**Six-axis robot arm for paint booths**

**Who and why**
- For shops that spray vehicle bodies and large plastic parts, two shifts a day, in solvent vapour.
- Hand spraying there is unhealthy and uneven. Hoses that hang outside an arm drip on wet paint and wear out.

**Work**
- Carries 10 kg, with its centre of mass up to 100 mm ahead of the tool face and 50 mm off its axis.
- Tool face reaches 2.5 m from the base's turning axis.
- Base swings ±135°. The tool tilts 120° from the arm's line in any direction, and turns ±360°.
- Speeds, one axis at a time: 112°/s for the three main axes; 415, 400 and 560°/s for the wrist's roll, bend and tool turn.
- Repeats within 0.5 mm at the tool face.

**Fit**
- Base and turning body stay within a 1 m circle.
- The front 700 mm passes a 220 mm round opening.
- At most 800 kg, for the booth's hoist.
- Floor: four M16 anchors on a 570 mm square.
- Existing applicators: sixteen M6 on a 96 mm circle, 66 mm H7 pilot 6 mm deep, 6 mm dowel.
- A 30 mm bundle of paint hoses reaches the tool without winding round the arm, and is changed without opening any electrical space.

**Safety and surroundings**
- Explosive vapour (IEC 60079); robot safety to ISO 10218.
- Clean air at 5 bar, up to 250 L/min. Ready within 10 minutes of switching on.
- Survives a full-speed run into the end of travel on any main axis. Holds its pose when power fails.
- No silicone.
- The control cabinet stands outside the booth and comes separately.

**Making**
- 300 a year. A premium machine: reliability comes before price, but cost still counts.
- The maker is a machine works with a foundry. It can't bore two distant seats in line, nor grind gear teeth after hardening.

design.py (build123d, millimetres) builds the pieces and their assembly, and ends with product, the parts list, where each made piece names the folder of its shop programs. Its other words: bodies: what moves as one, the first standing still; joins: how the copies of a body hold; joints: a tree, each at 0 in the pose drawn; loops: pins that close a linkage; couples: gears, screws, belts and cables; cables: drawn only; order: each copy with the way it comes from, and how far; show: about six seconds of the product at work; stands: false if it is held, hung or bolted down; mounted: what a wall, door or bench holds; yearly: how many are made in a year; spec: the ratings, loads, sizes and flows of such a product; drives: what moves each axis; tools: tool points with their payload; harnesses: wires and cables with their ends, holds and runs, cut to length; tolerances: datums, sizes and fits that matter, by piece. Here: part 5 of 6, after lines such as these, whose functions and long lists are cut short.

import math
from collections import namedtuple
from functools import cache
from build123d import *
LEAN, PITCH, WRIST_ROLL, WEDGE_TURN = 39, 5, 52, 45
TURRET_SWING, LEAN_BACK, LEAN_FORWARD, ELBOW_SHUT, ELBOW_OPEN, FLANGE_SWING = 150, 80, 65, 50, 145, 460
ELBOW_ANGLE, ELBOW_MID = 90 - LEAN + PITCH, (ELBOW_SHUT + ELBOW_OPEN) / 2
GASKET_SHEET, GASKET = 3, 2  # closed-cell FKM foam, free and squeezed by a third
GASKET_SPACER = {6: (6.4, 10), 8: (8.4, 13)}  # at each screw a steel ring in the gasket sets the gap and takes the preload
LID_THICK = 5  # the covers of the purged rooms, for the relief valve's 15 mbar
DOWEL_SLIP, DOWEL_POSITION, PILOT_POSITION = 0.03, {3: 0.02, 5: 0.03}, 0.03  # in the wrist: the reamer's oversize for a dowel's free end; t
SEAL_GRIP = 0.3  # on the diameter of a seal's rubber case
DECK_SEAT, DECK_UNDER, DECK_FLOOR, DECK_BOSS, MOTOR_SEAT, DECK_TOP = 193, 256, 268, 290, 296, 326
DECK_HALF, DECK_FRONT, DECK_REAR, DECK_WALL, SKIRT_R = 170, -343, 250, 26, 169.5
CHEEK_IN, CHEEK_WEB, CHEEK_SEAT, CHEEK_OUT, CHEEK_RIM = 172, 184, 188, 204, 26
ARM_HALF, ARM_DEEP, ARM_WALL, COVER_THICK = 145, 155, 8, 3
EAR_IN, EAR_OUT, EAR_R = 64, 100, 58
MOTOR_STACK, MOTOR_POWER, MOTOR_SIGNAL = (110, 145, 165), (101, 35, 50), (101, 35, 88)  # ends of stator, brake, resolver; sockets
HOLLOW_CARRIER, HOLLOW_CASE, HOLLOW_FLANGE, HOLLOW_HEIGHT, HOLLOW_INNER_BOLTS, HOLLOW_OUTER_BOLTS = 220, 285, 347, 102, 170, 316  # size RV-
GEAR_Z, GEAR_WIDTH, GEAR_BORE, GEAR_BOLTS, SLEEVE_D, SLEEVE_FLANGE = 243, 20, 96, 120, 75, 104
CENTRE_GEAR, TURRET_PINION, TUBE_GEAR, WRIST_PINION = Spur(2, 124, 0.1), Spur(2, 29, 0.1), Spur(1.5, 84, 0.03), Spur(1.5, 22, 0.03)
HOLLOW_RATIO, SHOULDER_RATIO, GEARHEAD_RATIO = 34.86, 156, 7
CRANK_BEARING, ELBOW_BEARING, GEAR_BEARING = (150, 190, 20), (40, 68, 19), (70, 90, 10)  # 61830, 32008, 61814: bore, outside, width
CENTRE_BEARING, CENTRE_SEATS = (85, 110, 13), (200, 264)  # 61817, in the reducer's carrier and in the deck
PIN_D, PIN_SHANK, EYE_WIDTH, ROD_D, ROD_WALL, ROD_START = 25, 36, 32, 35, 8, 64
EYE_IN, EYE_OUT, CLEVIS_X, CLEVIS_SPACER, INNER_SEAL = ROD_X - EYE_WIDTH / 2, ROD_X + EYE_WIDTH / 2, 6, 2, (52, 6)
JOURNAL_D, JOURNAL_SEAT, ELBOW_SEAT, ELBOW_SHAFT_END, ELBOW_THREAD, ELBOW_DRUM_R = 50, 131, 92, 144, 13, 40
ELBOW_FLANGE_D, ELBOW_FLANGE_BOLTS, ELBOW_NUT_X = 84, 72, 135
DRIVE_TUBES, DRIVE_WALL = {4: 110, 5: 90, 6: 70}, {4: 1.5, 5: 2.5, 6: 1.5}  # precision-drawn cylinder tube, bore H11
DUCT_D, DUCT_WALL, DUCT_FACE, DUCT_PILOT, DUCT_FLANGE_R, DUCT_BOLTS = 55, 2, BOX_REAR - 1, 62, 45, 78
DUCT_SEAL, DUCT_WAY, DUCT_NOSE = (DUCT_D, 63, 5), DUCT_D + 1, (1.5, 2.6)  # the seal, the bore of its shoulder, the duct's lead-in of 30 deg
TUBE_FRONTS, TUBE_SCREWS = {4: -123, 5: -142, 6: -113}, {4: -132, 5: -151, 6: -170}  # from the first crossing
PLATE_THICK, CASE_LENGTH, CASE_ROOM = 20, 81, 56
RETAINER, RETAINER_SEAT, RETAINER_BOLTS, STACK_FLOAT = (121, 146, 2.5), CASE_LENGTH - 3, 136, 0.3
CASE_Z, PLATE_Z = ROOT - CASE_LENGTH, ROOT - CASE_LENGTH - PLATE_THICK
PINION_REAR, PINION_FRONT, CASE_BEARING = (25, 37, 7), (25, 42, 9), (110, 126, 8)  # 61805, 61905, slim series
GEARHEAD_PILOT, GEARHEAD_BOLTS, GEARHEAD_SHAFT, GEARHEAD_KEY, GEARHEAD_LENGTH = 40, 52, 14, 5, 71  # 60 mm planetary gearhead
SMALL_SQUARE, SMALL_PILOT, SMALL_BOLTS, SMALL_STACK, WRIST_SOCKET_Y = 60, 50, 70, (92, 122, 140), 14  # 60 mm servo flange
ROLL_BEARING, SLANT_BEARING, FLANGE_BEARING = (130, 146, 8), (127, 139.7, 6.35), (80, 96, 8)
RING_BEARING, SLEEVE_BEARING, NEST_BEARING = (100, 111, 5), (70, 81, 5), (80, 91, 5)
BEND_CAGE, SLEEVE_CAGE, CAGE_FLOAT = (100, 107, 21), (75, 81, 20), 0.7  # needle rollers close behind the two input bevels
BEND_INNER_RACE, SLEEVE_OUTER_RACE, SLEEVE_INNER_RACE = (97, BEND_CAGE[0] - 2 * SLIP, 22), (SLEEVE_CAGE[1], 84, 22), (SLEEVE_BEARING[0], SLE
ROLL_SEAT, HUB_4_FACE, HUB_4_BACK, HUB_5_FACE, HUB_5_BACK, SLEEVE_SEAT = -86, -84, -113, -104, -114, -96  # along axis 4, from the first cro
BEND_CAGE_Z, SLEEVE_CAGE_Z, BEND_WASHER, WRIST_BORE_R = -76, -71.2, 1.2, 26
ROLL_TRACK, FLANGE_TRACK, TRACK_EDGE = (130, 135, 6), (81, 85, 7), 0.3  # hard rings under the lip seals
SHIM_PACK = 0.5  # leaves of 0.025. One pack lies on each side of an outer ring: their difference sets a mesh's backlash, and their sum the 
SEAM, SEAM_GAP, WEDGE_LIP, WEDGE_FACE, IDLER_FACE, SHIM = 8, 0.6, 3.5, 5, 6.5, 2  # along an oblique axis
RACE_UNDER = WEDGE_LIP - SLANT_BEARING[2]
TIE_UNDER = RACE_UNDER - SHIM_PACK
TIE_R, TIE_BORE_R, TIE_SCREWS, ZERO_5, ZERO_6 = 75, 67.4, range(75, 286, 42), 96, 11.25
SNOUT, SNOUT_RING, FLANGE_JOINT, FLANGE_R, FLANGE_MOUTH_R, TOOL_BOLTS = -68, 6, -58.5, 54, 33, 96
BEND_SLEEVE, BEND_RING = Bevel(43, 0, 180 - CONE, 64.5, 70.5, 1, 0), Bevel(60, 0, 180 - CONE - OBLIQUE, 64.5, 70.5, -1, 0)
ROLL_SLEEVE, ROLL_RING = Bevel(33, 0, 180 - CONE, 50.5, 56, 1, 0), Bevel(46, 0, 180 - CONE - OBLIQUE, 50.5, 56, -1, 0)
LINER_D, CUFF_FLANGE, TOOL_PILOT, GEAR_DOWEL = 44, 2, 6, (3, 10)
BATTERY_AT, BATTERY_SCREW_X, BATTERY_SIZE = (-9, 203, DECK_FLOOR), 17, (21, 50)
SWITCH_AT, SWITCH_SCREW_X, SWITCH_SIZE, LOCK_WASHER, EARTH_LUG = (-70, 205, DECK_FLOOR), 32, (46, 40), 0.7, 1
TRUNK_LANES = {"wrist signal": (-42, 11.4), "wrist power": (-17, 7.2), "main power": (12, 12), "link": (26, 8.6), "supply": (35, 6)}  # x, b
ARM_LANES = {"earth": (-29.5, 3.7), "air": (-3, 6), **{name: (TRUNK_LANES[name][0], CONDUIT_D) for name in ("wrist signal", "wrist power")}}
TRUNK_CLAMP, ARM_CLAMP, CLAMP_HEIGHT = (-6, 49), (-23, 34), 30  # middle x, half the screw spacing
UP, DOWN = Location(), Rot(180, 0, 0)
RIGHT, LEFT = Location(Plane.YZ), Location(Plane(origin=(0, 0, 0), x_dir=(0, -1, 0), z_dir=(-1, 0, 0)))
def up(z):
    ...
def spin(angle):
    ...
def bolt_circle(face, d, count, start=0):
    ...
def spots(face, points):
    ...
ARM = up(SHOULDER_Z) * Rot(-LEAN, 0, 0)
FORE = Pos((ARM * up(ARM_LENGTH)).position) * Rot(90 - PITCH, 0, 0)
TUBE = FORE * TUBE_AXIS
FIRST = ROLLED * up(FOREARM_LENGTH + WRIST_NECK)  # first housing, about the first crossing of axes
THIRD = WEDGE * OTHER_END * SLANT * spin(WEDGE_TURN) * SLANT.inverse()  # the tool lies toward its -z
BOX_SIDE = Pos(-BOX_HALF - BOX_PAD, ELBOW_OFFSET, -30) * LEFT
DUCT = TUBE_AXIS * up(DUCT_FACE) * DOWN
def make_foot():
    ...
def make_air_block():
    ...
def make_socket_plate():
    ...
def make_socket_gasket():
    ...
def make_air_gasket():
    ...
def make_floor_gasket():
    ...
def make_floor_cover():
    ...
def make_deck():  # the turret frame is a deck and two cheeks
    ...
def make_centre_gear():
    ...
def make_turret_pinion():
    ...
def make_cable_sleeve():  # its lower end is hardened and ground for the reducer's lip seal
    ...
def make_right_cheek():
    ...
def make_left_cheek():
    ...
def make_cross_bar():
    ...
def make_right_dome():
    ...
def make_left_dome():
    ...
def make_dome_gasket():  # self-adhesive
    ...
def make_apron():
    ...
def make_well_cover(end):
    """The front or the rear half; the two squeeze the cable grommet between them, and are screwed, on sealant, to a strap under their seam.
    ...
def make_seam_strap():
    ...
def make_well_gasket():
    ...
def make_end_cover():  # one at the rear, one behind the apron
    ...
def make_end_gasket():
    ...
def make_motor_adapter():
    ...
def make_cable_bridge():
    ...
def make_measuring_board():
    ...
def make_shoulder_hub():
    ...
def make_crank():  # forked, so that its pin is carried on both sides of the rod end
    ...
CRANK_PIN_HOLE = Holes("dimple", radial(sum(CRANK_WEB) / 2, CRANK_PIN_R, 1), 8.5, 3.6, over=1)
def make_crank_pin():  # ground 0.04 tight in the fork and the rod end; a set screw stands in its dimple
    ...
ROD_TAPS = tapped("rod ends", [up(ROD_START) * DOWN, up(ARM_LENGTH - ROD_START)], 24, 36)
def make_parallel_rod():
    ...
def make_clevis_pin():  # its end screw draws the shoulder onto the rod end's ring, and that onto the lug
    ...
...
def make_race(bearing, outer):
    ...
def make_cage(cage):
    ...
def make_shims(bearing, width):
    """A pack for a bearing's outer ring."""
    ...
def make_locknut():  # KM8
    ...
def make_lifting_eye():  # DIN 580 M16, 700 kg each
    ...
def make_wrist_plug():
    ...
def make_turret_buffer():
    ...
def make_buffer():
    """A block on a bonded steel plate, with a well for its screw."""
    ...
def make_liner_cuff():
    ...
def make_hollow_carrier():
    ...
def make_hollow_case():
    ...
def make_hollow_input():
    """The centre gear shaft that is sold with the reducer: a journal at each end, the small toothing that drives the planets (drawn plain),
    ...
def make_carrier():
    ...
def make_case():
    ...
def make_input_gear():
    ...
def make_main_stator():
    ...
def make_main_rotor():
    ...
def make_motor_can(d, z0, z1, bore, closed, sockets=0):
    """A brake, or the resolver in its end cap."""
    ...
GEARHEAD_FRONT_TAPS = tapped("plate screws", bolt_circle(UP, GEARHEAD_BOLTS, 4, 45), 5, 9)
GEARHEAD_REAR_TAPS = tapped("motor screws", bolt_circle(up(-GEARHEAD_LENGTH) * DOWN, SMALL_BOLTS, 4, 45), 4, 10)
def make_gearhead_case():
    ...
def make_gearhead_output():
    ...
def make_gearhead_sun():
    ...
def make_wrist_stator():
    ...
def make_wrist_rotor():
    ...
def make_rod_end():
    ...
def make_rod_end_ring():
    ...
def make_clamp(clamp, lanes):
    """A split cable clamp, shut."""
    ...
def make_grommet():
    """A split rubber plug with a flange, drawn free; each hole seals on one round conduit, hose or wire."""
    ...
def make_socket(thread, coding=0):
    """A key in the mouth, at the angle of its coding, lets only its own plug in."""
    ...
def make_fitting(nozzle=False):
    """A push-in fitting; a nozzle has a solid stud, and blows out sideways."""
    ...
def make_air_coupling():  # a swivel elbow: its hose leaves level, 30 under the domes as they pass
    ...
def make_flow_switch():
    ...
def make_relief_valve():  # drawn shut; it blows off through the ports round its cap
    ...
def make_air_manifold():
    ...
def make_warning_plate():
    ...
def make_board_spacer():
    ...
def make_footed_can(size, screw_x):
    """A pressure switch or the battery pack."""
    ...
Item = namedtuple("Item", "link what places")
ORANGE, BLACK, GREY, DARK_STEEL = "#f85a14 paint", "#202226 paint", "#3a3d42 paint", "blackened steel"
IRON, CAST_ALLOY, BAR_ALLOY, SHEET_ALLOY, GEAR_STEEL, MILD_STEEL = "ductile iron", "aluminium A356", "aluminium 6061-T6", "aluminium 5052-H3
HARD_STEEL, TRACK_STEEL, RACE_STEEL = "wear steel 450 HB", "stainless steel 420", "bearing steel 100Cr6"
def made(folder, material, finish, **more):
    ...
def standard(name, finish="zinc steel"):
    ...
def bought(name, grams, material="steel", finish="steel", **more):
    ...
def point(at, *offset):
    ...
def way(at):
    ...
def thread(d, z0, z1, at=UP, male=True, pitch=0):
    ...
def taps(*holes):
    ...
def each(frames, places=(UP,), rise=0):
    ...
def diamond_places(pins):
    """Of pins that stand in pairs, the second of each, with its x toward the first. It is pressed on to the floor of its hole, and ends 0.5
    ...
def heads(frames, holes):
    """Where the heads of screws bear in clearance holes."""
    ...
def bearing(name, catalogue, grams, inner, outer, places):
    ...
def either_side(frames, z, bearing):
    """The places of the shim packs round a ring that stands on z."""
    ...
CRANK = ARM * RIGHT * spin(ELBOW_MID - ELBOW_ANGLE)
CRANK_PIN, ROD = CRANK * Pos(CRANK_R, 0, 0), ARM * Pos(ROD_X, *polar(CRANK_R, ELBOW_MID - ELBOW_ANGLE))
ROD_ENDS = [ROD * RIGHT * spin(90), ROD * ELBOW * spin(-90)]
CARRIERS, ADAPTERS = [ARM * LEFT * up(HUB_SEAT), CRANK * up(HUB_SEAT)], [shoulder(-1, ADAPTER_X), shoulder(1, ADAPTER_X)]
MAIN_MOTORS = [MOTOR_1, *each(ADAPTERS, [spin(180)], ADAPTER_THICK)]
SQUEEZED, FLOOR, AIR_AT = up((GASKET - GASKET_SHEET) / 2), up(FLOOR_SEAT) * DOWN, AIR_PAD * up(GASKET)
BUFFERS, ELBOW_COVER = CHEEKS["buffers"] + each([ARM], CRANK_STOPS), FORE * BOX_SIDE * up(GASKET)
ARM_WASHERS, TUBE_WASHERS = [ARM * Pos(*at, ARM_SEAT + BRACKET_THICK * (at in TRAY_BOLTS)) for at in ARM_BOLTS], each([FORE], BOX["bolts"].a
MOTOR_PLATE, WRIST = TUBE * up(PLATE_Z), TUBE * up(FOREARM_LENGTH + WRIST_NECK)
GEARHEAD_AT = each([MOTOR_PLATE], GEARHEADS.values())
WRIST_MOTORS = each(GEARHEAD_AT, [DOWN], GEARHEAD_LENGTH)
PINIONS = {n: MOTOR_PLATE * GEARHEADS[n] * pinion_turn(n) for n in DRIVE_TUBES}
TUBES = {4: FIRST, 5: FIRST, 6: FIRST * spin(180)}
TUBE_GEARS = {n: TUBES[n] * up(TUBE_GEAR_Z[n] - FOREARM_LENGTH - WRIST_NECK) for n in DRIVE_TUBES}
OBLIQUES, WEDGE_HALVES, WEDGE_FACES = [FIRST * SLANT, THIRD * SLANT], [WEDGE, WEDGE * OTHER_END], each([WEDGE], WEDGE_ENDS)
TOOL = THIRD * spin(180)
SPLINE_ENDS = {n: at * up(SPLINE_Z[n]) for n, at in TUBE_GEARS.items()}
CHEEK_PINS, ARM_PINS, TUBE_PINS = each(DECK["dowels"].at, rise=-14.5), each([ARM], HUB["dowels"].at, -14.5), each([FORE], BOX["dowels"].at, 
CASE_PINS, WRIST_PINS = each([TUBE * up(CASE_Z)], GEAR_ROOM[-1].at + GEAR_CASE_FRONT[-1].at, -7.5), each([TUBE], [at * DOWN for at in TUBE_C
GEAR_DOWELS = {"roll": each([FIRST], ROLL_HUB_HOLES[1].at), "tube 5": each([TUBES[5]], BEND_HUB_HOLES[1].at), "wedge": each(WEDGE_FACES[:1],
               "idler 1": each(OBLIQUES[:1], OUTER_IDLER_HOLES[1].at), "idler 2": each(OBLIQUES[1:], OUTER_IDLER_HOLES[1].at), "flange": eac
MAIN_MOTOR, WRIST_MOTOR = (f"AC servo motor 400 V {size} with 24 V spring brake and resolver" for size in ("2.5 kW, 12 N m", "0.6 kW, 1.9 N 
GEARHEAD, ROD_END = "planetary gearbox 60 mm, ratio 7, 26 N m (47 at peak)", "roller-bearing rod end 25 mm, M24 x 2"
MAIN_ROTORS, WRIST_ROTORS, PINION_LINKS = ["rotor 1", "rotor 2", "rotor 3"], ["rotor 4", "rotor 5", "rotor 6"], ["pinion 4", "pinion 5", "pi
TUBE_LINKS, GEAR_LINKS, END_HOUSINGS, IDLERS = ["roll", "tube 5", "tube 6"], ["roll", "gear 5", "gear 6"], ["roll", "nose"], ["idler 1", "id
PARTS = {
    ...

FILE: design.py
    "Crank": Item("crank", made("crank", IRON, BLACK), [CRANK]),
    "Crank pin": Item("crank", made("crank_pin", GEAR_STEEL, DARK_STEEL), [CRANK_PIN]),
    "Crank set screw": Item("crank", standard("ISO4026 M8x25", DARK_STEEL), each([CRANK_PIN], CRANK_PIN_HOLE.at, 25 - CRANK_PIN_HOLE.depth)),
    "Parallel rod": Item("rod", made("parallel_rod", "structural steel S355", DARK_STEEL), [ROD]),
    "Rod end": Item("rod", bought(ROD_END, 520, threads=[thread(24, 38, ROD_START + 30, RIGHT)]), ROD_ENDS),
    "Rod end ring": Item(["crank", "forearm"], bought(ROD_END, 200), ROD_ENDS),
    "Rod end nut": Item("rod", standard("ISO4035 M24x2"), each([ROD * spin(30)], ROD_TAPS.at)),
    "Arm dowel": Item("arm", standard("ISO2338 10x30", "steel"), ARM_PINS[::2]),
    "Vertical arm": Item("arm", made("vertical_arm", CAST_ALLOY, BLACK), [ARM]),
    "Cable tray": Item("arm", made("cable_tray", MILD_STEEL, "zinc steel"), [ARM * TRAY]),
    "Arm washer": Item("arm", standard("ISO7089 M12", DARK_STEEL), ARM_WASHERS),
    "Arm bolt": Item("arm", standard("ISO4762 M12x55", DARK_STEEL), each(ARM_WASHERS, rise=2.5)),
    "Front cover": Item("arm", made("front_cover", SHEET_ALLOY, BLACK), [ARM * ARM_FRONT]),
    "Front cover screw": Item("arm", standard("ISO7380 M6x12"), each([ARM], ARM_CUTS["cover"].at, COVER_THICK)),
    "Side cover": Item("arm", made("side_cover", SHEET_ALLOY, BLACK), [ARM * RIGHT * up(-ARM_HALF - COVER_THICK), ARM * RIGHT * up(ARM_HALF)]),
    "Side cover screw": Item("arm", standard("ISO7380 M6x12"), each([ARM], ARM_CUTS["left_cover"].at + ARM_CUTS["right_cover"].at, COVER_THICK)),
    "Fork screw": Item("arm", standard("ISO10642 M6x12"), each([ARM], ARM_CUTS["fork"].at, -0.18)),
    "Hose guide": Item("arm", made("hose_guide", "stainless steel 304", "stainless steel"), each([ARM], spots(GUIDE_SEAT, [(0, z) for z in GUIDE_Z]))),
    "Hose guide screw": Item("arm", standard("ISO4762 M10x16"), each([ARM], ARM_CUTS["guides"].at, GUIDE_THICK)),
    "Elbow shaft": Item("arm", made("elbow_shaft", GEAR_STEEL, "steel"), [ARM * ELBOW]),
    "Elbow shaft screw": Item("arm", standard("ISO4762 M6x16"), heads([ARM * ELBOW], ELBOW_SHAFT_HOLES)),
    "Elbow sleeve": Item("arm", made("elbow_sleeve", GEAR_STEEL, "steel"), [ARM * ELBOW]),
    "Elbow sleeve screw": Item("arm", standard("ISO4762 M6x16"), heads([ARM * ELBOW], ELBOW_SLEEVE_HOLES)),
    "Elbow locknut": Item("arm", bought("self-locking locknut KM8", 85, threads=[thread(40, 0, 9, male=False, pitch=1.5)]), [ARM * ELBOW * up(ELBOW_NUT_X)]),
    "Cable drum": Item("arm", made("cable_drum", "acetal (POM)", "black plastic"), [ARM * ELBOW]),
    "Cable drum screw": Item("arm", standard("ISO4026 M6x20"), each([ARM * ELBOW], CABLE_DRUM_SCREW.at)),
    **bearing("Elbow bearing", "tapered roller bearing 32008", 280, "arm", "forearm", each([FORE], [LEFT, RIGHT], ELBOW_SEAT - ELBOW_BEARING[2])),
    "Elbow seal": Item("forearm", bought("lip seal 50 x 68 x 7", 20, "rubber FKM", "black rubber"), each([FORE], [LEFT, RIGHT], EAR_OUT - 7)),
    "Inner elbow seal": Item("forearm", bought("lip seal 40 x 52 x 6", 10, "rubber FKM", "black rubber"), each([FORE], [LEFT, RIGHT], EAR_IN)),
    "Elbow housing": Item("forearm", made("elbow_housing", CAST_ALLOY, ORANGE), [FORE]),
    "Clevis pin": Item("forearm", made("clevis_pin", GEAR_STEEL, DARK_STEEL), [FORE * CLEVIS]),
    "Clevis spacer": Item("forearm", bought("DIN 988 support washer 25 x 35 x 2", 7), [FORE * CLEVIS * up(EYE_IN - CLEVIS_SPACER)]),
    "Clevis washer": Item("forearm", bought("ISO 7093 washer M10", 12), [FORE * CLEVIS * up(CLEVIS_X) * DOWN]),
    "Clevis pin screw": Item("forearm", standard("ISO4762 M10x20", DARK_STEEL), [FORE * CLEVIS * up(CLEVIS_X - 2.5) * DOWN]),
    "Elbow gasket": Item("forearm", made("elbow_gasket", "foam", "black rubber"), [FORE * BOX_SIDE * SQUEEZED]),
    "Elbow cover": Item("forearm", made("elbow_cover", SHEET_ALLOY, ORANGE), [ELBOW_COVER]),
    "Elbow cover screw": Item("forearm", standard("ISO7380 M6x20"), each([FORE], BOX["cover"].at, GASKET + LID_THICK)),
    "Hose duct": Item("forearm", made("hose_duct", BAR_ALLOY, "aluminium"), [FORE * DUCT]),
    "Duct mouth": Item("forearm", made("duct_mouth", BAR_ALLOY, ORANGE), [FORE * DUCT]),
    "Duct screw": Item("forearm", standard("ISO7380 M5x12"), heads([FORE * DUCT], DUCT_MOUTH_HOLES)),
    "Duct seal": Item("forearm", bought("lip seal 55 x 63 x 5", 8, "rubber FKM", "black rubber"), [MOTOR_PLATE * up(1)]),
    "Tube dowel": Item("forearm", standard("ISO2338 10x30", "steel"), TUBE_PINS[::2]),
    "Horizontal tube": Item("forearm", made("horizontal_tube", CAST_ALLOY, ORANGE), [TUBE]),
    "Tube washer": Item("forearm", standard("ISO7089 M10"), TUBE_WASHERS),
    "Tube bolt": Item("forearm", standard("ISO4762 M10x40"), each(TUBE_WASHERS, rise=2)),
    "Motor plate": Item("forearm", made("motor_plate", BAR_ALLOY, "aluminium"), [MOTOR_PLATE]),
    "Gear case": Item("forearm", made("gear_case", BAR_ALLOY, "aluminium"), [TUBE * up(CASE_Z)]),
    "Gear case dowel": Item("forearm", standard("ISO2338 6x16", "steel"), CASE_PINS[::2]),
    "Small diamond pin": Item("forearm", bought("diamond locating pin 6 x 17.5", 3), diamond_places(CASE_PINS + WRIST_PINS)),
    "Gear case bolt": Item("forearm", standard("ISO4762 M8x120", DARK_STEEL), heads([MOTOR_PLATE], PLATE["bolts"])),
    "Bearing retainer": Item("forearm", made("bearing_retainer", "stainless steel 304", "stainless steel"), [TUBE * up(CASE_Z + RETAINER_SEAT)]),
    "Retainer screw": Item("forearm", standard("ISO10642 M3x8", DARK_STEEL), each([TUBE * up(CASE_Z + RETAINER_SEAT)], RETAINER_HOLES.at, -0.09)),
    "Gearhead case": Item("forearm", bought(GEARHEAD, 560, threads=taps(GEARHEAD_FRONT_TAPS, GEARHEAD_REAR_TAPS)), GEARHEAD_AT),
    "Gearhead output": Item(PINION_LINKS, bought(GEARHEAD, 240), list(PINIONS.values())),
    "Gearhead sun": Item(WRIST_ROTORS, bought(GEARHEAD, 150), GEARHEAD_AT),
    "Gearhead screw": Item("forearm", standard("ISO4762 M5x16"), heads([MOTOR_PLATE], PLATE["screws"])),
    "Wrist stator": Item("forearm", bought(WRIST_MOTOR, 1200, finish=BLACK), WRIST_MOTORS),
    "Wrist rotor": Item(WRIST_ROTORS, bought(WRIST_MOTOR, 500), WRIST_MOTORS),
    "Wrist brake": Item("forearm", bought(WRIST_MOTOR, 420, finish=BLACK), WRIST_MOTORS),
    "Wrist resolver": Item("forearm", bought(WRIST_MOTOR, 110, "aluminium", BLACK), WRIST_MOTORS),
    "Wrist motor screw": Item("forearm", standard("ISO4762 M4x16"), each(WRIST_MOTORS, bolt_circle(UP, SMALL_BOLTS, 4, 45), 8)),
    **{f"Axis {n} pinion": Item(f"pinion {n}", made(f"axis_{n}_pinion", GEAR_STEEL, "steel"), [at]) for n, at in PINIONS.items()},
    **bearing("Rear pinion bearing", "ball bearing 61805-2RS", 22, PINION_LINKS, "forearm", each(GEARHEAD_AT, rise=PLATE_THICK - PINION_REAR[2])),
    **bearing("Front pinion bearing", "ball bearing 61905", 42, PINION_LINKS, "forearm", each(GEARHEAD_AT, rise=PINION_SHOULDER)),
    **{f"Axis {n} gear": Item(GEAR_LINKS[n - 4], made(f"axis_{n}_gear", GEAR_STEEL, "steel"), [at]) for n, at in TUBE_GEARS.items()},
    **bearing("Gear case bearing", "sealed slim ball bearing 110 x 126 x 8", 130, "roll", "forearm", [TUBE * up(CASE_Z + CASE_BEARING_Z)]),
    **bearing("Axis 4 gear bearing", "sealed slim ball bearing 100 x 111 x 5", 50, "gear 5", "roll", [TUBE_GEARS[4]]),
    **bearing("Axis 5 gear bearing", "sealed slim ball bearing 80 x 91 x 5", 40, "gear 6", "gear 5", [TUBE_GEARS[5]]),
    **bearing("Axis 6 gear bearing", "ball bearing 61814-2RS", 140, "gear 6", "forearm", [MOTOR_PLATE * up(PLATE_THICK - GEAR_BEARING[2])]),
    **{f"Axis {n} tube": Item(TUBE_LINKS[n - 4], made(f"axis_{n}_tube", BAR_ALLOY, "aluminium"), [at]) for n, at in TUBES.items()},
    "Drive tube screw": Item(TUBE_LINKS, standard("ISO7380 M5x8"), [TUBES[n] * at for n in TUBES for at in drive_tube_holes(n)[0].at]),
    **{f"Axis {n} spline": Item(TUBE_LINKS[n - 4], made(f"axis_{n}_spline", GEAR_STEEL, "steel"), [at]) for n, at in SPLINE_ENDS.items()},
    "Spline pin": Item(TUBE_LINKS, standard("ISO2338 4x6", "steel"), [at * pin * up(-6) for n, at in SPLINE_ENDS.items() for pin in spline_pins(n).at]),
    "Mounting flange": Item("forearm", made("mounting_flange", BAR_ALLOY, "aluminium"), [WRIST]),
    "Wrist base": Item("forearm", made("wrist_base", BAR_ALLOY, GREY), [WRIST]),
    "Wrist bolt": Item("forearm", standard("ISO4762 M5x40", DARK_STEEL), each([WRIST], WRIST_BASE["heads"].at, -WRIST_BASE["heads"].depth)),
    "Wrist dowel": Item("forearm", standard("ISO2338 6x16", "steel"), WRIST_PINS[::2]),
    "Roll seal": Item("forearm", bought("rubber-cased PTFE lip seal 135 x 141 x 4", 10, "rubber FKM", "black rubber"), [WRIST * up(ROLL_SEAT + 1)]),
    **bearing("Roll bearing", "crossed roller bearing 130 x 146 x 8", 200, "roll", "forearm", [WRIST * up(ROLL_BACK)]),
    "Roll hub": Item("roll", made("roll_hub", BAR_ALLOY, "aluminium"), [FIRST]),
    "Roll hub screw": Item("roll", standard("ISO4762 M4x40"), each([FIRST], FIRST_HOUSING_HOLES[0].at, HUB_4_FACE - HUB_4_BACK)),
    "First housing": Item("roll", made("first_housing", BAR_ALLOY, GREY), [FIRST]),
    "Roll seal track": Item("roll", made("roll_seal_track", TRACK_STEEL, "stainless steel"), [FIRST * up(ROLL_SEAT)]),
    "Wrist plug": Item("roll", bought("collar screw plug M16, with seal", 22, finish="zinc steel", threads=[thread(16, 0, -12)]), each([FIRST], WRIST_PLUG)),
    "Needle race": Item("roll", made("needle_race", RACE_STEEL, "steel"), [FIRST]),
    "Bend needle cage": Item("roll", bought("needle roller cage K100 x 107 x 21", 120), [FIRST * up(BEND_CAGE_Z)]),
    "Ring shims": Item(["roll", "wedge", "wedge"], bought("peelable shim ring 107 x 110.8 x 0.5", 2.5), either_side([FIRST], BEND_BACK, RING_BEARING) + either_side(OBLIQUES, 0, RING_BEARING)),
    **bearing("Bend bearing", "crossed roller bearing 100 x 111 x 5", 60, "tube 5", "roll", [FIRST * up(BEND_BACK)]),
    "Bend hub": Item("tube 5", made("bend_hub", BAR_ALLOY, "aluminium"), [TUBES[5]]),
    "Bend hub screw": Item("tube 5", standard("ISO4762 M3x16"), each([TUBES[5]], BEND_SLEEVE_HOLES[0].at, BEND_JOINT - HUB_5_BACK)),
    "Bend washer": Item("tube 5", made("bend_washer", "stainless steel 304", "stainless steel"), [TUBES[5] * up(HUB_5_FACE)]),
    "Bend sleeve": Item("tube 5", made("bend_sleeve", HARD_STEEL, "steel"), [TUBES[5]]),
    "Bend inner race": Item("tube 5", made("bend_inner_race", RACE_STEEL, "steel"), [TUBES[5] * up(BEND_RACE_Z)]),
    "Sleeve outer race": Item("tube 5", made("sleeve_outer_race", RACE_STEEL, "steel"), [TUBES[5] * up(SLEEVE_CAGE_ROOM[0])]),
    "Sleeve needle cage": Item("tube 5", bought("needle roller cage K75 x 81 x 20", 75), [FIRST * up(SLEEVE_CAGE_Z)]),
    **bearing("Sleeve bearing", "crossed roller bearing 70 x 81 x 5", 44, "tube 6", "tube 5", [FIRST * up(SLEEVE_BACK)]),
    "Roll sleeve": Item("tube 6", made("roll_sleeve", HARD_STEEL, "steel"), [TUBES[6]]),
    "Sleeve inner race": Item("tube 6", made("sleeve_inner_race", RACE_STEEL, "steel"), [TUBES[6] * up(INNER_RACE_Z)]),
    "Sleeve shims": Item("tube 6", bought("peelable shim ring 70.2 x 74 x 0.5", 1.7), [FIRST * up(SLEEVE_SEAT)]),

    "Sleeve spacer": Item("tube 6", made("sleeve_spacer", GEAR_STEEL, "steel"), [TUBES[6]]),
    "Tie gear": Item(END_HOUSINGS, made("tie_gear", HARD_STEEL, "steel"), OBLIQUES),
    "Tie gear screw": Item(END_HOUSINGS, standard("ISO10642 M4x12", DARK_STEEL), each([FIRST, THIRD], SLANT_CUTS["screws"].at)),
    "Race shim": Item(END_HOUSINGS, made("race_shim", "stainless steel 304", "stainless steel"), each(OBLIQUES, rise=TIE_UNDER - SHIM)),
    "Oblique shims": Item(END_HOUSINGS, bought("peelable shim ring 134.9 x 139.5 x 0.5", 3.9), either_side(OBLIQUES, RACE_UNDER, SLANT_BEARING)),
    **bearing("Oblique bearing", "four-point contact bearing KA050XP0, 127 x 139.7 x 6.35", 100, "wedge", END_HOUSINGS, each(OBLIQUES, rise=RACE_UNDER)),
    "Oblique seal": Item("wedge", bought("rubber-cased PTFE lip seal 150 x 156 x 3", 9, "rubber FKM", "black rubber"), each(OBLIQUES, rise=SEAM + SEAM_GAP)),
    "Wedge half": Item("wedge", made("wedge_half", CAST_ALLOY, GREY), WEDGE_HALVES),
    "Wedge dowel": Item("wedge", standard("ISO2338 5x16", "steel"), each(WEDGE_HALVES, WEDGE_CUTS["dowel"].at, -8)),
    "Wedge screw": Item("wedge", standard("ISO4762 M6x40", DARK_STEEL), each(WEDGE_HALVES, WEDGE_CUTS["head"].at)),
    "Bend ring": Item("wedge", made("bend_ring", HARD_STEEL, "steel"), WEDGE_FACES[:1]),
    "Wedge ring": Item("wedge", made("wedge_ring", BAR_ALLOY, "aluminium"), WEDGE_FACES[1:]),
    "Wedge ring screw": Item("wedge", standard("ISO4762 M3x16"), each(WEDGE_FACES, [at * DOWN for at in RING_BOLTS], -RING_SEAT)),
    **bearing("Idler bearing", "crossed roller bearing 100 x 111 x 5", 60, IDLERS, "wedge", OBLIQUES),
    "Outer idler": Item(IDLERS, made("outer_idler", HARD_STEEL, "steel"), OBLIQUES),
    "Middle idler": Item(IDLERS, made("middle_idler", HARD_STEEL, "steel"), OBLIQUES),
    "Idler screw": Item(IDLERS, standard("ISO4762 M3x16"), each(OBLIQUES, [at * DOWN for at in IDLER_BOLTS], -IDLER_SEAT)),
    "Third housing": Item("nose", made("third_housing", BAR_ALLOY, GREY), [THIRD]),
    "Nose ring": Item("nose", made("nose_ring", BAR_ALLOY, GREY), [THIRD]),
    "Nose ring screw": Item("nose", standard("ISO10642 M3x12", DARK_STEEL), each([THIRD], NOSE_RING_HOLES.at, -0.09)),
    "Flange seal": Item("nose", bought("rubber-cased PTFE lip seal 85 x 91 x 4", 7, "rubber FKM", "black rubber"), [THIRD * up(SNOUT - 5)]),
    "Flange shims": Item("nose", bought("peelable shim ring 91 x 95.8 x 0.5", 2.8), either_side([THIRD], SNOUT, FLANGE_BEARING)),
    **bearing("Flange bearing", "crossed roller bearing 80 x 96 x 8", 120, "flange", "nose", [THIRD * up(SNOUT)]),
    "Flange gear": Item("flange", made("flange_gear", HARD_STEEL, "steel"), [TOOL]),
    "Flange gear screw": Item("flange", standard("ISO4762 M3x20"), each([TOOL], FLANGE_BOLTS, FLANGE_GEAR_SEAT)),
    "Gear dowel": Item(list(GEAR_DOWELS), standard("ISO2338 3x10", "steel"), [at * up(-GEAR_DOWEL[1] / 2) for places in GEAR_DOWELS.values() for at in places]),
    "Tool flange": Item("flange", made("tool_flange", "aluminium 7075-T6", "aluminium"), [TOOL]),
    "Flange seal track": Item("flange", made("flange_seal_track", TRACK_STEEL, "stainless steel"), [TOOL * up(FLANGE_BACK)]),
    "Liner cuff": Item(["tube 6", "flange"], bought("flanged swivel cuff for 44 mm corrugated hose", 18, "rubber FKM", "black rubber"), [TUBES[6] * up(TUBE_SCREWS[6] - 9) * DOWN, TOOL * up(MOUTH_Z) * DOWN]),
    "Liner bush": Item("flange", made("liner_bush", "acetal (POM)", "black plastic"), [TOOL])}


def placed(name, piece):
    return [at * piece for at in PARTS[name].places]


if __name__ == "__main__":
    assembly = Compound(children=[
        *placed("Foot", make_foot()),  # Foot
        *placed("Anchor stud", make_pin(16, -80, 0)),  # Anchor stud
        *placed("Anchor washer", make_ring(17, 30, 3)),  # Anchor washer
        *placed("Anchor nut", make_nut(16, 24, 14.8)),  # Anchor nut
        *placed("Floor gasket", make_floor_gasket()),  # Floor gasket
        *placed("Gasket spacer", make_ring(*GASKET_SPACER[6], GASKET)),  # Gasket spacer
        *placed("Floor cover", make_floor_cover()),  # Floor cover
        *placed("Floor cover screw", make_button_screw(6, 20)),  # Floor cover screw
        *placed("Air gasket", make_air_gasket()),  # Air gasket
        *placed("Air gasket spacer", make_ring(*GASKET_SPACER[8], GASKET)),  # Air gasket spacer
        *placed("Air block", make_air_block()),  # Air block
        *placed("Air block screw", make_cap_screw(8, 50)),  # Air block screw
        *placed("Air coupling", make_air_coupling()),  # Air coupling
        *placed("Hose fitting", make_fitting()),  # Hose fitting
        *placed("Flow switch", make_flow_switch()),  # Flow switch
        *placed("Socket gasket", make_socket_gasket()),  # Socket gasket
        *placed("Socket plate", make_socket_plate()),  # Socket plate
        *placed("Socket plate screw", make_button_screw(6, 20)),  # Socket plate screw
        *placed("Power socket", make_socket(40)),  # Power socket
        *placed("Wrist power socket", make_socket(40, coding=80)),  # Wrist power socket
        *placed("Power socket nut", make_nut(40, 46, 5)),  # Power socket nut
        *placed("Link socket", make_socket(25)),  # Link socket
        *placed("Link socket nut", make_nut(25, 30, 5)),  # Link socket nut
        *placed("Flow socket", make_socket(16)),  # Flow socket
        *placed("Flow socket nut", make_nut(16, 19, 4)),  # Flow socket nut
        *placed("Relief valve", make_relief_valve()),  # Relief valve
        *placed("Relief valve nut", make_nut(32, 36, 5)),  # Relief valve nut
        *placed("Trunk clamp", make_clamp(TRUNK_CLAMP, TRUNK_LANES)),  # Trunk clamp
        *placed("Cable clamp", make_clamp(ARM_CLAMP, ARM_LANES)),  # Cable clamp
        *placed("Trunk clamp screw", make_cap_screw(6, 40)),  # Trunk clamp screw
        *placed("Cable clamp screw", make_cap_screw(6, 40)),  # Cable clamp screw
        *placed("Cable grommet", make_grommet()),  # Cable grommet
        *placed("Earth lock washer", make_ring(6.4, 11, LOCK_WASHER)),  # Earth lock washer
        *placed("Earth screw", make_cap_screw(6, 8)),  # Earth screw
        *placed("Buffer", make_buffer()),  # Buffer
        *placed("Buffer screw", make_cap_screw(8, 20)),  # Buffer screw
        *placed("Turret buffer", make_turret_buffer()),  # Turret buffer
        *placed("Grease plug", make_set_screw(10, 10)),  # Grease plug
        *placed("Turret seal", make_ring(HOLLOW_FLANGE, 372 + SEAL_GRIP, 12)),  # Turret seal
        *placed("Sleeve seal", make_ring(SLEEVE_D, 95 + SEAL_GRIP, 10)),  # Sleeve seal
        *placed("Turret reducer carrier", make_hollow_carrier()),  # Turret reducer carrier
        *placed("Turret reducer case", make_hollow_case()),  # Turret reducer case
        *placed("Turret reducer input", make_hollow_input()),  # Turret reducer input
        *placed("Foot bolt", make_cap_screw(12, 110)),  # Foot bolt
        *placed("Centre gear", make_centre_gear()),  # Centre gear
        *placed("Centre gear screw", make_cap_screw(8, 20)),  # Centre gear screw
        *placed("Centre bearing inner ring", make_race(CENTRE_BEARING, False)),  # Centre bearing inner ring
        *placed("Centre bearing outer ring", make_race(CENTRE_BEARING, True)),  # Centre bearing outer ring
        *placed("Deck", make_deck()),  # Deck
        *placed("Deck bolt", make_cap_screw(12, 110)),  # Deck bolt
        *placed("Cable sleeve", make_cable_sleeve()),  # Cable sleeve
        *placed("Cable sleeve screw", make_cap_screw(5, 16)),  # Cable sleeve screw
        *placed("Main stator", make_main_stator()),  # Main stator
        *placed("Main rotor", make_main_rotor()),  # Main rotor
        *placed("Main brake", make_motor_can(160, *MOTOR_STACK[:2], 24.2, False)),  # Main brake
        *placed("Main resolver", make_motor_can(110, *MOTOR_STACK[1:], 24.2, True)),  # Main resolver
        *placed("Main motor bolt", make_cap_screw(12, 35)),  # Main motor bolt
        *placed("Turret pinion", make_turret_pinion()),  # Turret pinion
        *placed("Turret pinion screw", make_set_screw(6, 8)),  # Turret pinion screw
        *placed("Cable bridge", make_cable_bridge()),  # Cable bridge
        *placed("Cable bridge screw", make_cap_screw(6, 16)),  # Cable bridge screw
        *placed("Board spacer", make_board_spacer()),  # Board spacer
        *placed("Measuring board", make_measuring_board()),  # Measuring board
        *placed("Board screw", make_cap_screw(3, 6)),  # Board screw
        *placed("Backup battery", make_footed_can(BATTERY_SIZE, BATTERY_SCREW_X)),  # Backup battery
        *placed("Battery screw", make_cap_screw(6, 12)),  # Battery screw
        *placed("Pressure switch", make_footed_can(SWITCH_SIZE, SWITCH_SCREW_X)),  # Pressure switch
        *placed("Pressure switch screw", make_cap_screw(6, 10)),  # Pressure switch screw
        *placed("Air manifold", make_air_manifold()),  # Air manifold
        *placed("Manifold screw", make_cap_screw(6, 12)),  # Manifold screw
        *placed("Purge nozzle", make_fitting(nozzle=True)),  # Purge nozzle
        *placed("Cheek dowel", make_pin(10, 0, 30)),  # Cheek dowel
        *placed("Large diamond pin", make_diamond_pin(10, 30.5)),  # Large diamond pin
        *placed("Left cheek", make_left_cheek()),  # Left cheek
        *placed("Right cheek", make_right_cheek()),  # Right cheek
        *placed("Warning plate", make_warning_plate()),  # Warning plate
        *placed("Cheek bolt", make_cap_screw(12, 45)),  # Cheek bolt
        *placed("Cross bar", make_cross_bar()),  # Cross bar
        *placed("Cross bar screw", make_cap_screw(8, 70)),  # Cross bar screw
        *placed("Well gasket", make_well_gasket()),  # Well gasket
        *placed("Front well cover", make_well_cover(DECK_FRONT)),  # Front well cover
        *placed("Rear well cover", make_well_cover(DECK_REAR)),  # Rear well cover
        *placed("Well cover screw", make_button_screw(6, 20)),  # Well cover screw
        *placed("Seam strap", make_seam_strap()),  # Seam strap
        *placed("Seam strap screw", make_button_screw(6, 12)),  # Seam strap screw
        *placed("End gasket", make_end_gasket()),  # End gasket
        *placed("End cover", make_end_cover()),  # End cover
        *placed("End cover screw", make_button_screw(6, 20)),  # End cover screw
        *placed("Apron", make_apron()),  # Apron
        *placed("Apron screw", make_button_screw(6, 20)),  # Apron screw
        *placed("Dome gasket", make_dome_gasket()),  # Dome gasket
        *placed("Left dome", make_left_dome()),  # Left dome
        *placed("Right dome", make_right_dome()),  # Right dome
        *placed("Dome screw", make_cap_screw(8, 110)),  # Dome screw
        *placed("Rim screw", make_cap_screw(8, 40)),  # Rim screw
        *placed("Lifting eye", make_lifting_eye()),  # Lifting eye
        *placed("Shoulder reducer carrier", make_carrier()),  # Shoulder reducer carrier
        *placed("Shoulder reducer case", make_case()),  # Shoulder reducer case
        *placed("Shoulder reducer input", make_input_gear()),  # Shoulder reducer input
        *placed("Input gear screw", make_cap_screw(8, 40)),  # Input gear screw
        *placed("Carrier bolt", make_cap_screw(12, 110)),  # Carrier bolt
        *placed("Motor adapter", make_motor_adapter()),  # Motor adapter
        *placed("Case bolt", make_cap_screw(10, 60)),  # Case bolt
        *placed("Shoulder hub", make_shoulder_hub()),  # Shoulder hub
        *placed("Hub cap", make_pin(62 + SEAL_GRIP, 0, 8)),  # Hub cap
        *placed("Crank bearing inner ring", make_race(CRANK_BEARING, False)),  # Crank bearing inner ring
        *placed("Crank bearing outer ring", make_race(CRANK_BEARING, True)),  # Crank bearing outer ring
        *placed("Crank", make_crank()),  # Crank
        *placed("Crank pin", make_crank_pin()),  # Crank pin
        *placed("Crank set screw", make_set_screw(8, 25)),  # Crank set screw
        *placed("Parallel rod", make_parallel_rod()),  # Parallel rod
        *placed("Rod end", make_rod_end()),  # Rod end
        *placed("Rod end ring", make_rod_end_ring()),  # Rod end ring
        *placed("Rod end nut", make_nut(24, 36, 12)),  # Rod end nut
        *placed("Arm dowel", make_pin(10, 0, 30)),  # Arm dowel
        *placed("Vertical arm", make_vertical_arm()),  # Vertical arm
        *placed("Cable tray", make_cable_tray()),  # Cable tray
        *placed("Arm washer", make_ring(13, 24, 2.5)),  # Arm washer
        *placed("Arm bolt", make_cap_screw(12, 55)),  # Arm bolt
        *placed("Front cover", make_front_cover()),  # Front cover
        *placed("Front cover screw", make_button_screw(6, 12)),  # Front cover screw
        *placed("Side cover", make_side_cover()),  # Side cover
        *placed("Side cover screw", make_button_screw(6, 12)),  # Side cover screw
        *placed("Fork screw", make_sunk_screw(6, 12)),  # Fork screw
        *placed("Hose guide", make_hose_guide()),  # Hose guide
        *placed("Hose guide screw", make_cap_screw(10, 16)),  # Hose guide screw
        *placed("Elbow shaft", make_elbow_shaft()),  # Elbow shaft
        *placed("Elbow shaft screw", make_cap_screw(6, 16)),  # Elbow shaft screw
        *placed("Elbow sleeve", make_elbow_sleeve()),  # Elbow sleeve
        *placed("Elbow sleeve screw", make_cap_screw(6, 16)),  # Elbow sleeve screw
        *placed("Elbow locknut", make_locknut()),  # Elbow locknut
        *placed("Cable drum", make_cable_drum()),  # Cable drum
        *placed("Cable drum screw", make_set_screw(6, 20)),  # Cable drum screw
        *placed("Elbow bearing inner ring", make_race(ELBOW_BEARING, False)),  # Elbow bearing inner ring
        *placed("Elbow bearing outer ring", make_race(ELBOW_BEARING, True)),  # Elbow bearing outer ring
        *placed("Elbow seal", make_ring(JOURNAL_D, ELBOW_BEARING[1] + SEAL_GRIP, 7)),  # Elbow seal
        *placed("Inner elbow seal", make_ring(ELBOW_BEARING[0], INNER_SEAL[0] + SEAL_GRIP, INNER_SEAL[1])),  # Inner elbow seal
        *placed("Elbow housing", make_elbow_housing()),  # Elbow housing
        *placed("Clevis pin", make_clevis_pin()),  # Clevis pin
        *placed("Clevis spacer", make_ring(PIN_D, 35, CLEVIS_SPACER)),  # Clevis spacer
        *placed("Clevis washer", make_ring(10.5, 30, 2.5)),  # Clevis washer
        *placed("Clevis pin screw", make_cap_screw(10, 20)),  # Clevis pin screw
        *placed("Elbow gasket", make_elbow_gasket()),  # Elbow gasket
        *placed("Elbow cover", make_elbow_cover()),  # Elbow cover
        *placed("Elbow cover screw", make_button_screw(6, 20)),  # Elbow cover screw
        *placed("Hose duct", make_hose_duct()),  # Hose duct
        *placed("Duct mouth", make_duct_mouth()),  # Duct mouth
        *placed("Duct screw", make_button_screw(5, 12)),  # Duct screw
        *placed("Duct seal", make_ring(DUCT_D - SEAL_GRIP, DUCT_SEAL[1] + SEAL_GRIP, DUCT_SEAL[2])),  # Duct seal
        *placed("Tube dowel", make_pin(10, 0, 30)),  # Tube dowel
        *placed("Horizontal tube", make_horizontal_tube()),  # Horizontal tube
        *placed("Tube washer", make_ring(10.5, 20, 2)),  # Tube washer
        *placed("Tube bolt", make_cap_screw(10, 40)),  # Tube bolt
        *placed("Motor plate", make_motor_plate()),  # Motor plate
        *placed("Gear case", make_gear_case()),  # Gear case
        *placed("Gear case dowel", make_pin(6, 0, 16)),  # Gear case dowel
        *placed("Small diamond pin", make_diamond_pin(6, 17.5)),  # Small diamond pin
        *placed("Gear case bolt", make_cap_screw(8, 120)),  # Gear case bolt
        *placed("Bearing retainer", make_bearing_retainer()),  # Bearing retainer
        *placed("Retainer screw", make_sunk_screw(3, 8)),  # Retainer screw
        *placed("Gearhead case", make_gearhead_case()),  # Gearhead case
        *placed("Gearhead output", make_gearhead_output()),  # Gearhead output
        *placed("Gearhead sun", make_gearhead_sun()),  # Gearhead sun
        *placed("Gearhead screw", make_cap_screw(5, 16)),  # Gearhead screw
        *placed("Wrist stator", make_wrist_stator()),  # Wrist stator
        *placed("Wrist rotor", make_wrist_rotor()),  # Wrist rotor
        *placed("Wrist brake", make_motor_can(58, *SMALL_STACK[:2], 8.2, False)),  # Wrist brake
        *placed("Wrist resolver", make_motor_can(56, *SMALL_STACK[1:], 8.2, True, WRIST_SOCKET_Y)),  # Wrist resolver
        *placed("Wrist motor screw", make_cap_screw(4, 16)),  # Wrist motor screw
        *placed("Axis 4 pinion", make_wrist_pinion(4)),  # Axis 4 pinion
        *placed("Axis 5 pinion", make_wrist_pinion(5)),  # Axis 5 pinion
        *placed("Axis 6 pinion", make_wrist_pinion(6)),  # Axis 6 pinion
        *placed("Rear pinion bearing inner ring", make_race(PINION_REAR, False)),  # Rear pinion bearing inner ring
        *placed("Rear pinion bearing outer ring", make_race(PINION_REAR, True)),  # Rear pinion bearing outer ring
        *placed("Front pinion bearing inner ring", make_race(PINION_FRONT, False)),  # Front pinion bearing inner ring
        *placed("Front pinion bearing outer ring", make_race(PINION_FRONT, True)),  # Front pinion bearing outer ring
        *placed("Axis 4 gear", make_tube_gear(4)),  # Axis 4 gear
        *placed("Axis 5 gear", make_tube_gear(5)),  # Axis 5 gear
        *placed("Axis 6 gear", make_tube_gear(6)),  # Axis 6 gear
        *placed("Gear case bearing inner ring", make_race(CASE_BEARING, False)),  # Gear case bearing inner ring
        *placed("Gear case bearing outer ring", make_race(CASE_BEARING, True)),  # Gear case bearing outer ring
        *placed("Axis 4 gear bearing inner ring", make_race(RING_BEARING, False)),  # Axis 4 gear bearing inner ring
        *placed("Axis 4 gear bearing outer ring", make_race(RING_BEARING, True)),  # Axis 4 gear bearing outer ring
        *placed("Axis 5 gear bearing inner ring", make_race(NEST_BEARING, False)),  # Axis 5 gear bearing inner ring
        *placed("Axis 5 gear bearing outer ring", make_race(NEST_BEARING, True)),  # Axis 5 gear bearing outer ring
        *placed("Axis 6 gear bearing inner ring", make_race(GEAR_BEARING, False)),  # Axis 6 gear bearing inner ring
        *placed("Axis 6 gear bearing outer ring", make_race(GEAR_BEARING, True)),  # Axis 6 gear bearing outer ring
        *placed("Axis 4 tube", make_drive_tube(4)),  # Axis 4 tube
        *placed("Axis 5 tube", make_drive_tube(5)),  # Axis 5 tube
        *placed("Axis 6 tube", make_drive_tube(6)),  # Axis 6 tube
        *placed("Drive tube screw", make_button_screw(5, 8)),  # Drive tube screw
        *placed("Axis 4 spline", make_spline_end(4)),  # Axis 4 spline
        *placed("Axis 5 spline", make_spline_end(5)),  # Axis 5 spline
        *placed("Axis 6 spline", make_spline_end(6)),  # Axis 6 spline
        *placed("Spline pin", make_pin(4, 0, 6)),  # Spline pin
        *placed("Mounting flange", make_mounting_flange()),  # Mounting flange
        *placed("Wrist base", make_wrist_base()),  # Wrist base
        *placed("Wrist bolt", make_cap_screw(5, 40)),  # Wrist bolt
        *placed("Wrist dowel", make_pin(6, 0, 16)),  # Wrist dowel
        *placed("Roll seal", make_ring(135, 141 + SEAL_GRIP, 4)),  # Roll seal
        *placed("Roll bearing inner ring", make_race(ROLL_BEARING, False)),  # Roll bearing inner ring
        *placed("Roll bearing outer ring", make_race(ROLL_BEARING, True)),  # Roll bearing outer ring
        *placed("Roll hub", make_roll_hub()),  # Roll hub
        *placed("Roll hub screw", make_cap_screw(4, 40)),  # Roll hub screw
        *placed("First housing", make_first_housing()),  # First housing
        *placed("Roll seal track", make_hard_ring(ROLL_TRACK)),  # Roll seal track
        *placed("Wrist plug", make_wrist_plug()),  # Wrist plug
        *placed("Needle race", make_needle_race()),  # Needle race
        *placed("Bend needle cage", make_cage(BEND_CAGE)),  # Bend needle cage
        *placed("Ring shims", make_shims(RING_BEARING, 2)),  # Ring shims
        *placed("Bend bearing inner ring", make_race(RING_BEARING, False)),  # Bend bearing inner ring
        *placed("Bend bearing outer ring", make_race(RING_BEARING, True)),  # Bend bearing outer ring
        *placed("Bend hub", make_bend_hub()),  # Bend hub
        *placed("Bend hub screw", make_cap_screw(3, 16)),  # Bend hub screw
        *placed("Bend washer", make_bend_washer()),  # Bend washer
        *placed("Bend sleeve", make_bend_sleeve()),  # Bend sleeve
        *placed("Bend inner race", make_hard_ring(BEND_INNER_RACE)),  # Bend inner race
        *placed("Sleeve outer race", make_hard_ring(SLEEVE_OUTER_RACE)),  # Sleeve outer race
        *placed("Sleeve needle cage", make_cage(SLEEVE_CAGE)),  # Sleeve needle cage
        *placed("Sleeve bearing inner ring", make_race(SLEEVE_BEARING, False)),  # Sleeve bearing inner ring
        *placed("Sleeve bearing outer ring", make_race(SLEEVE_BEARING, True)),  # Sleeve bearing outer ring
        *placed("Roll sleeve", make_roll_sleeve()),  # Roll sleeve
        *placed("Sleeve inner race", make_hard_ring(SLEEVE_INNER_RACE)),  # Sleeve inner race
        *placed("Sleeve shims", make_ring(SLEEVE_BEARING[0] + 0.2, SLEEVE_BEARING[0] + 4, SHIM_PACK)),  # Sleeve shims
        *placed("Sleeve spacer", make_sleeve_spacer()),  # Sleeve spacer
        *placed("Tie gear", make_tie_gear()),  # Tie gear
        *placed("Tie gear screw", make_sunk_screw(4, 12)),  # Tie gear screw
        *placed("Race shim", make_race_shim()),  # Race shim
        *placed("Oblique shims", make_shims(SLANT_BEARING, 2.4)),  # Oblique shims
        *placed("Oblique bearing inner ring", make_race(SLANT_BEARING, False)),  # Oblique bearing inner ring
        *placed("Oblique bearing outer ring", make_race(SLANT_BEARING, True)),  # Oblique bearing outer ring
        *placed("Oblique seal", make_ring(2 * TIE_R, 156 + SEAL_GRIP, 3)),  # Oblique seal
        *placed("Wedge half", make_wedge_half()),  # Wedge half
        *placed("Wedge dowel", make_pin(5, 0, 16)),  # Wedge dowel
        *placed("Wedge screw", make_cap_screw(6, 40)),  # Wedge screw
        *placed("Bend ring", make_bend_ring()),  # Bend ring
        *placed("Wedge ring", make_wedge_ring()),  # Wedge ring
        *placed("Wedge ring screw", make_cap_screw(3, 16)),  # Wedge ring screw
        *placed("Idler bearing inner ring", make_race(RING_BEARING, False)),  # Idler bearing inner ring
        *placed("Idler bearing outer ring", make_race(RING_BEARING, True)),  # Idler bearing outer ring
        *placed("Outer idler", make_outer_idler()),  # Outer idler
        *placed("Middle idler", make_middle_idler()),  # Middle idler
        *placed("Idler screw", make_cap_screw(3, 16)),  # Idler screw
        *placed("Third housing", make_third_housing()),  # Third housing
        *placed("Nose ring", make_nose_ring()),  # Nose ring
        *placed("Nose ring screw", make_sunk_screw(3, 12)),  # Nose ring screw
        *placed("Flange seal", make_ring(85, 91 + SEAL_GRIP, 4)),  # Flange seal
        *placed("Flange shims", make_shims(FLANGE_BEARING, 2.5)),  # Flange shims
        *placed("Flange bearing inner ring", make_race(FLANGE_BEARING, False)),  # Flange bearing inner ring
        *placed("Flange bearing outer ring", make_race(FLANGE_BEARING, True)),  # Flange bearing outer ring
        *placed("Flange gear", make_flange_gear()),  # Flange gear
        *placed("Flange gear screw", make_cap_screw(3, 20)),  # Flange gear screw
        *placed("Gear dowel", make_pin(GEAR_DOWEL[0], 0, GEAR_DOWEL[1])),  # Gear dowel
        *placed("Tool flange", make_tool_flange()),  # Tool flange
        *placed("Flange seal track", make_hard_ring(FLANGE_TRACK)),  # Flange seal track
        *placed("Liner cuff", make_liner_cuff()),  # Liner cuff
        *placed("Liner bush", make_liner_bush()),  # Liner bush
    ])


# ================================================================ links, joints and gearing
PLACE, BODIES = {}, {}
for kind, item in PARTS.items():
    links = [item.link] if isinstance(item.link, str) else item.link
    for index, place in enumerate(item.places):
        PLACE[f"{kind}-{index + 1}"] = place
        BODIES.setdefault(links[index * len(links) // len(item.places)], []).append(f"{kind}-{index + 1}")


def copies(name, share=1, shares=1):
    """All copies of a kind, or one of several equal shares of them."""
    count = len(PARTS[name].places) // shares
    return [f"{name}-{(share - 1) * count + k + 1}" for k in range(count)]


def dowels_of(link):
    return copies("Gear dowel", list(GEAR_DOWELS).index(link) + 1, len(GEAR_DOWELS))


def hinge(name, on, moves, at, *swing):
    return {"name": name, "type": "hinge", "on": on, "moves": moves, "at": point(at), "axis": way(at), **({"range": list(swing)} if swing else {})}


def mesh(follows, drive, ratio, follower, driver, **more):
    return {"follows": follows, "drive": drive, "ratio": ratio, "between": [follower, driver], **more}


def drive(axis, motor, copy, rated, peak, speed, **more):
    return {"joint": f"axis {axis}", "by": [f"{motor} stator-{copy}", f"{motor} rotor-{copy}"], "rated": rated, "peak": peak, "speed": speed, "brake": True, **more}


JOINTS = [
    hinge("axis 1", "foot", "turret", up(DECK_SEAT), -TURRET_SWING, TURRET_SWING),
    hinge("axis 2", "turret", "arm", ARM * RIGHT * up(-CHEEK_IN), LEAN - LEAN_BACK, LEAN + LEAN_FORWARD),
    hinge("axis 3", "arm", "forearm", FORE * LEFT, ELBOW_SHUT - ELBOW_ANGLE, ELBOW_OPEN - ELBOW_ANGLE),
    hinge("axis 4", "forearm", "roll", FIRST * up(ROLL_SEAT)),
    hinge("axis 5", "roll", "wedge", OBLIQUES[0]),
    hinge("second oblique", "wedge", "nose", OBLIQUES[1]),
    hinge("axis 6", "nose", "flange", THIRD * up(SNOUT), -FLANGE_SWING, FLANGE_SWING),
    hinge("centre gear", "turret", "centre gear", up(GEAR_Z), -TURRET_SWING * HOLLOW_RATIO, TURRET_SWING * HOLLOW_RATIO),
    hinge("crank", "turret", "crank", CARRIERS[1]),
    hinge("rod", "crank", "rod", ROD_ENDS[0]),
    hinge("tube 5", "roll", "tube 5", FIRST * up(HUB_5_FACE)),
    hinge("tube 6", "roll", "tube 6", FIRST * up(SLEEVE_SEAT)),
    *[hinge(f"gear {n}", "forearm", f"gear {n}", TUBE_GEARS[n]) for n in (5, 6)],
    hinge("idler 1", "roll", "idler 1", OBLIQUES[0]),
    hinge("idler 2", "nose", "idler 2", OBLIQUES[1]),
    *[hinge(name, "turret", name, at) for name, at in zip(MAIN_ROTORS, MAIN_MOTORS)],
    *[hinge(name, "forearm", name, at) for name, at in zip(PINION_LINKS, GEARHEAD_AT)],
    *[hinge(name, "forearm", name, at * up(-GEARHEAD_LENGTH)) for name, at in zip(WRIST_ROTORS, GEARHEAD_AT)]]

TUBE_RATIO, BEND_RATIO = -TUBE_GEAR.teeth / WRIST_PINION.teeth, BEND_RING.teeth / BEND_SLEEVE.teeth

COUPLES = [
    mesh("centre gear", "axis 1", HOLLOW_RATIO, "Turret reducer input-1", "Turret reducer carrier-1", unit=True),
    mesh("rotor 1", "centre gear", -CENTRE_GEAR.teeth / TURRET_PINION.teeth, "Turret pinion-1", "Centre gear-1"),
    mesh("rotor 2", "axis 2", -SHOULDER_RATIO, "Shoulder reducer input-1", "Shoulder reducer carrier-1", unit=True),
    mesh("rotor 3", "crank", SHOULDER_RATIO, "Shoulder reducer input-2", "Shoulder reducer carrier-2", unit=True),
    mesh("second oblique", "axis 5", 1, "Tie gear-2", "Tie gear-1", planet=True),
    mesh("tube 5", "axis 5", BEND_RATIO, "Bend sleeve-1", "Bend ring-1"),
    mesh("idler 2", "axis 6", ROLL_SLEEVE.teeth / ROLL_RING.teeth, "Outer idler-2", "Flange gear-1"),
    mesh("idler 1", "idler 2", -1, "Middle idler-1", "Middle idler-2"),
    mesh("tube 6", "idler 1", ROLL_RING.teeth / ROLL_SLEEVE.teeth, "Roll sleeve-1", "Outer idler-1"),
    mesh("pinion 4", "axis 4", TUBE_RATIO, "Axis 4 pinion-1", "Axis 4 gear-1"),
    *[mesh(f"pinion {n}", f"gear {n}", TUBE_RATIO, f"Axis {n} pinion-1", f"Axis {n} gear-1") for n in (5, 6)],
    *[mesh(f"rotor {n}", f"pinion {n}", GEARHEAD_RATIO, f"Gearhead sun-{n - 3}", f"Gearhead output-{n - 3}", unit=True) for n in DRIVE_TUBES]]

JOINS = [  # the wrist's bearings are slipped on and clamped, and need none
    *[[f"{name} bearing inner ring-1", shaft, "press"] for name, shaft in (
        ("Crank", "Crank-1"), ("Axis 4 gear", "Axis 5 gear-1"), ("Axis 5 gear", "Axis 6 gear-1"), ("Axis 6 gear", "Axis 6 gear-1"))],
    ["Gear case bearing outer ring-1", "Gear case-1", "press"],
    *[[piece, "Elbow housing-1", "press"] for piece in (*copies("Elbow bearing outer ring"), *copies("Elbow seal"), "Cable grommet-2")],
    ["Elbow shaft-1", "Vertical arm-1", "press"], ["Elbow sleeve-1", "Vertical arm-1", "press"], ["Elbow sleeve-1", "Elbow shaft-1", "press"],
    ["Roll seal track-1", "First housing-1", "press"], ["Needle race-1", "First housing-1", "press"], ["Flange seal track-1", "Tool flange-1", "press"], ["Sleeve spacer-1", "Roll sleeve-1", "press"],
    ["Bend inner race-1", "Bend sleeve-1", "press"], ["Sleeve outer race-1", "Bend sleeve-1", "press"], ["Sleeve inner race-1", "Roll sleeve-1", "press"],
    *[[ring, "Turret reducer input-1", "press"] for ring in copies("Centre bearing inner ring")],
    *[join for n, hub in zip(DRIVE_TUBES, ("Roll hub-1", "Bend hub-1", "Roll sleeve-1")) for join in (
        [f"Front pinion bearing inner ring-{n - 3}", f"Axis {n} pinion-1", "press"], [f"Rear pinion bearing outer ring-{n - 3}", "Motor plate-1", "press"],
        [f"Axis {n} spline-1", f"Axis {n} tube-1", "glue"], [f"Axis {n} tube-1", hub, "glue"])],
    *[[pin, f"Axis {n} spline-1", "press"] for n in DRIVE_TUBES for pin in copies("Spline pin", n - 3, 3)],
    *[[pin, f"Outer idler-{k}", "press"] for k in (1, 2) for pin in dowels_of(f"idler {k}")],
    *[[pin, seat, "press"] for pin, seat in zip(copies("Large diamond pin"), ("Deck-1", "Deck-1", "Shoulder hub-1", "Elbow housing-1"))],
    *[[pin, seat, "press"] for pin, seat in zip(copies("Small diamond pin"), ("Gear case-1", "Gear case-1", "Mounting flange-1"))],
    ["Warning plate-1", "Left cheek-1", "glue"], ["Warning plate-2", "Right cheek-1", "glue"],
    ["Dome gasket-1", "Left dome-1", "glue"], ["Dome gasket-2", "Right dome-1", "glue"], ["Liner cuff-1", "Roll sleeve-1", "press"], ["Liner cuff-2", "Tool flange-1", "press"],
    ["Sleeve seal-1", "Turret reducer carrier-1", "press"], ["Duct seal-1", "Motor plate-1", "press"], ["Hose duct-1", "Duct mouth-1", "glue"],
    ["Cable grommet-1", "Rear well cover-1", "glue"],  # bedded in the seam's sealant
    ["Turret seal-1", "Foot-1", "press"], ["Hub cap-1", "Shoulder hub-1", "press"], ["Roll seal-1", "Wrist base-1", "press"], ["Flange seal-1", "Nose ring-1", "press"],
    ["Crank pin-1", "Crank-1", "press"], ["Rod end ring-1", "Crank pin-1", "press"], ["Liner bush-1", "Tool flange-1", "press"],
    *[[f"Gearhead sun-{k}", f"Wrist rotor-{k}", "press"] for k in (1, 2, 3)]]  # the gearhead's own keyed clamp hub


# ================================================================ tolerances
def dowel_holes(*sets, pilot=None):
    """A dowel is driven into one piece, and slides into the other, which is reamed oversize; the holes are placed closely enough for all to enter at once.
    Where a pilot (r, z) centres the joint, they are placed from it."""
    holes = [{"at": point(at * up(-3)), "d": cut.d, "size": "H7", "position": DOWEL_POSITION[round(cut.d)], "ra": 0.8} for cut in sets for at in cut.at]
    if not pilot:
        return {"features": holes}
    face, register = point(spin(8) * sets[0].at[0]), point(Pos(pilot[0], 0, pilot[1]))
    return {"datums": [face, register], "features": [{"at": register, "position": PILOT_POSITION}, *holes]}
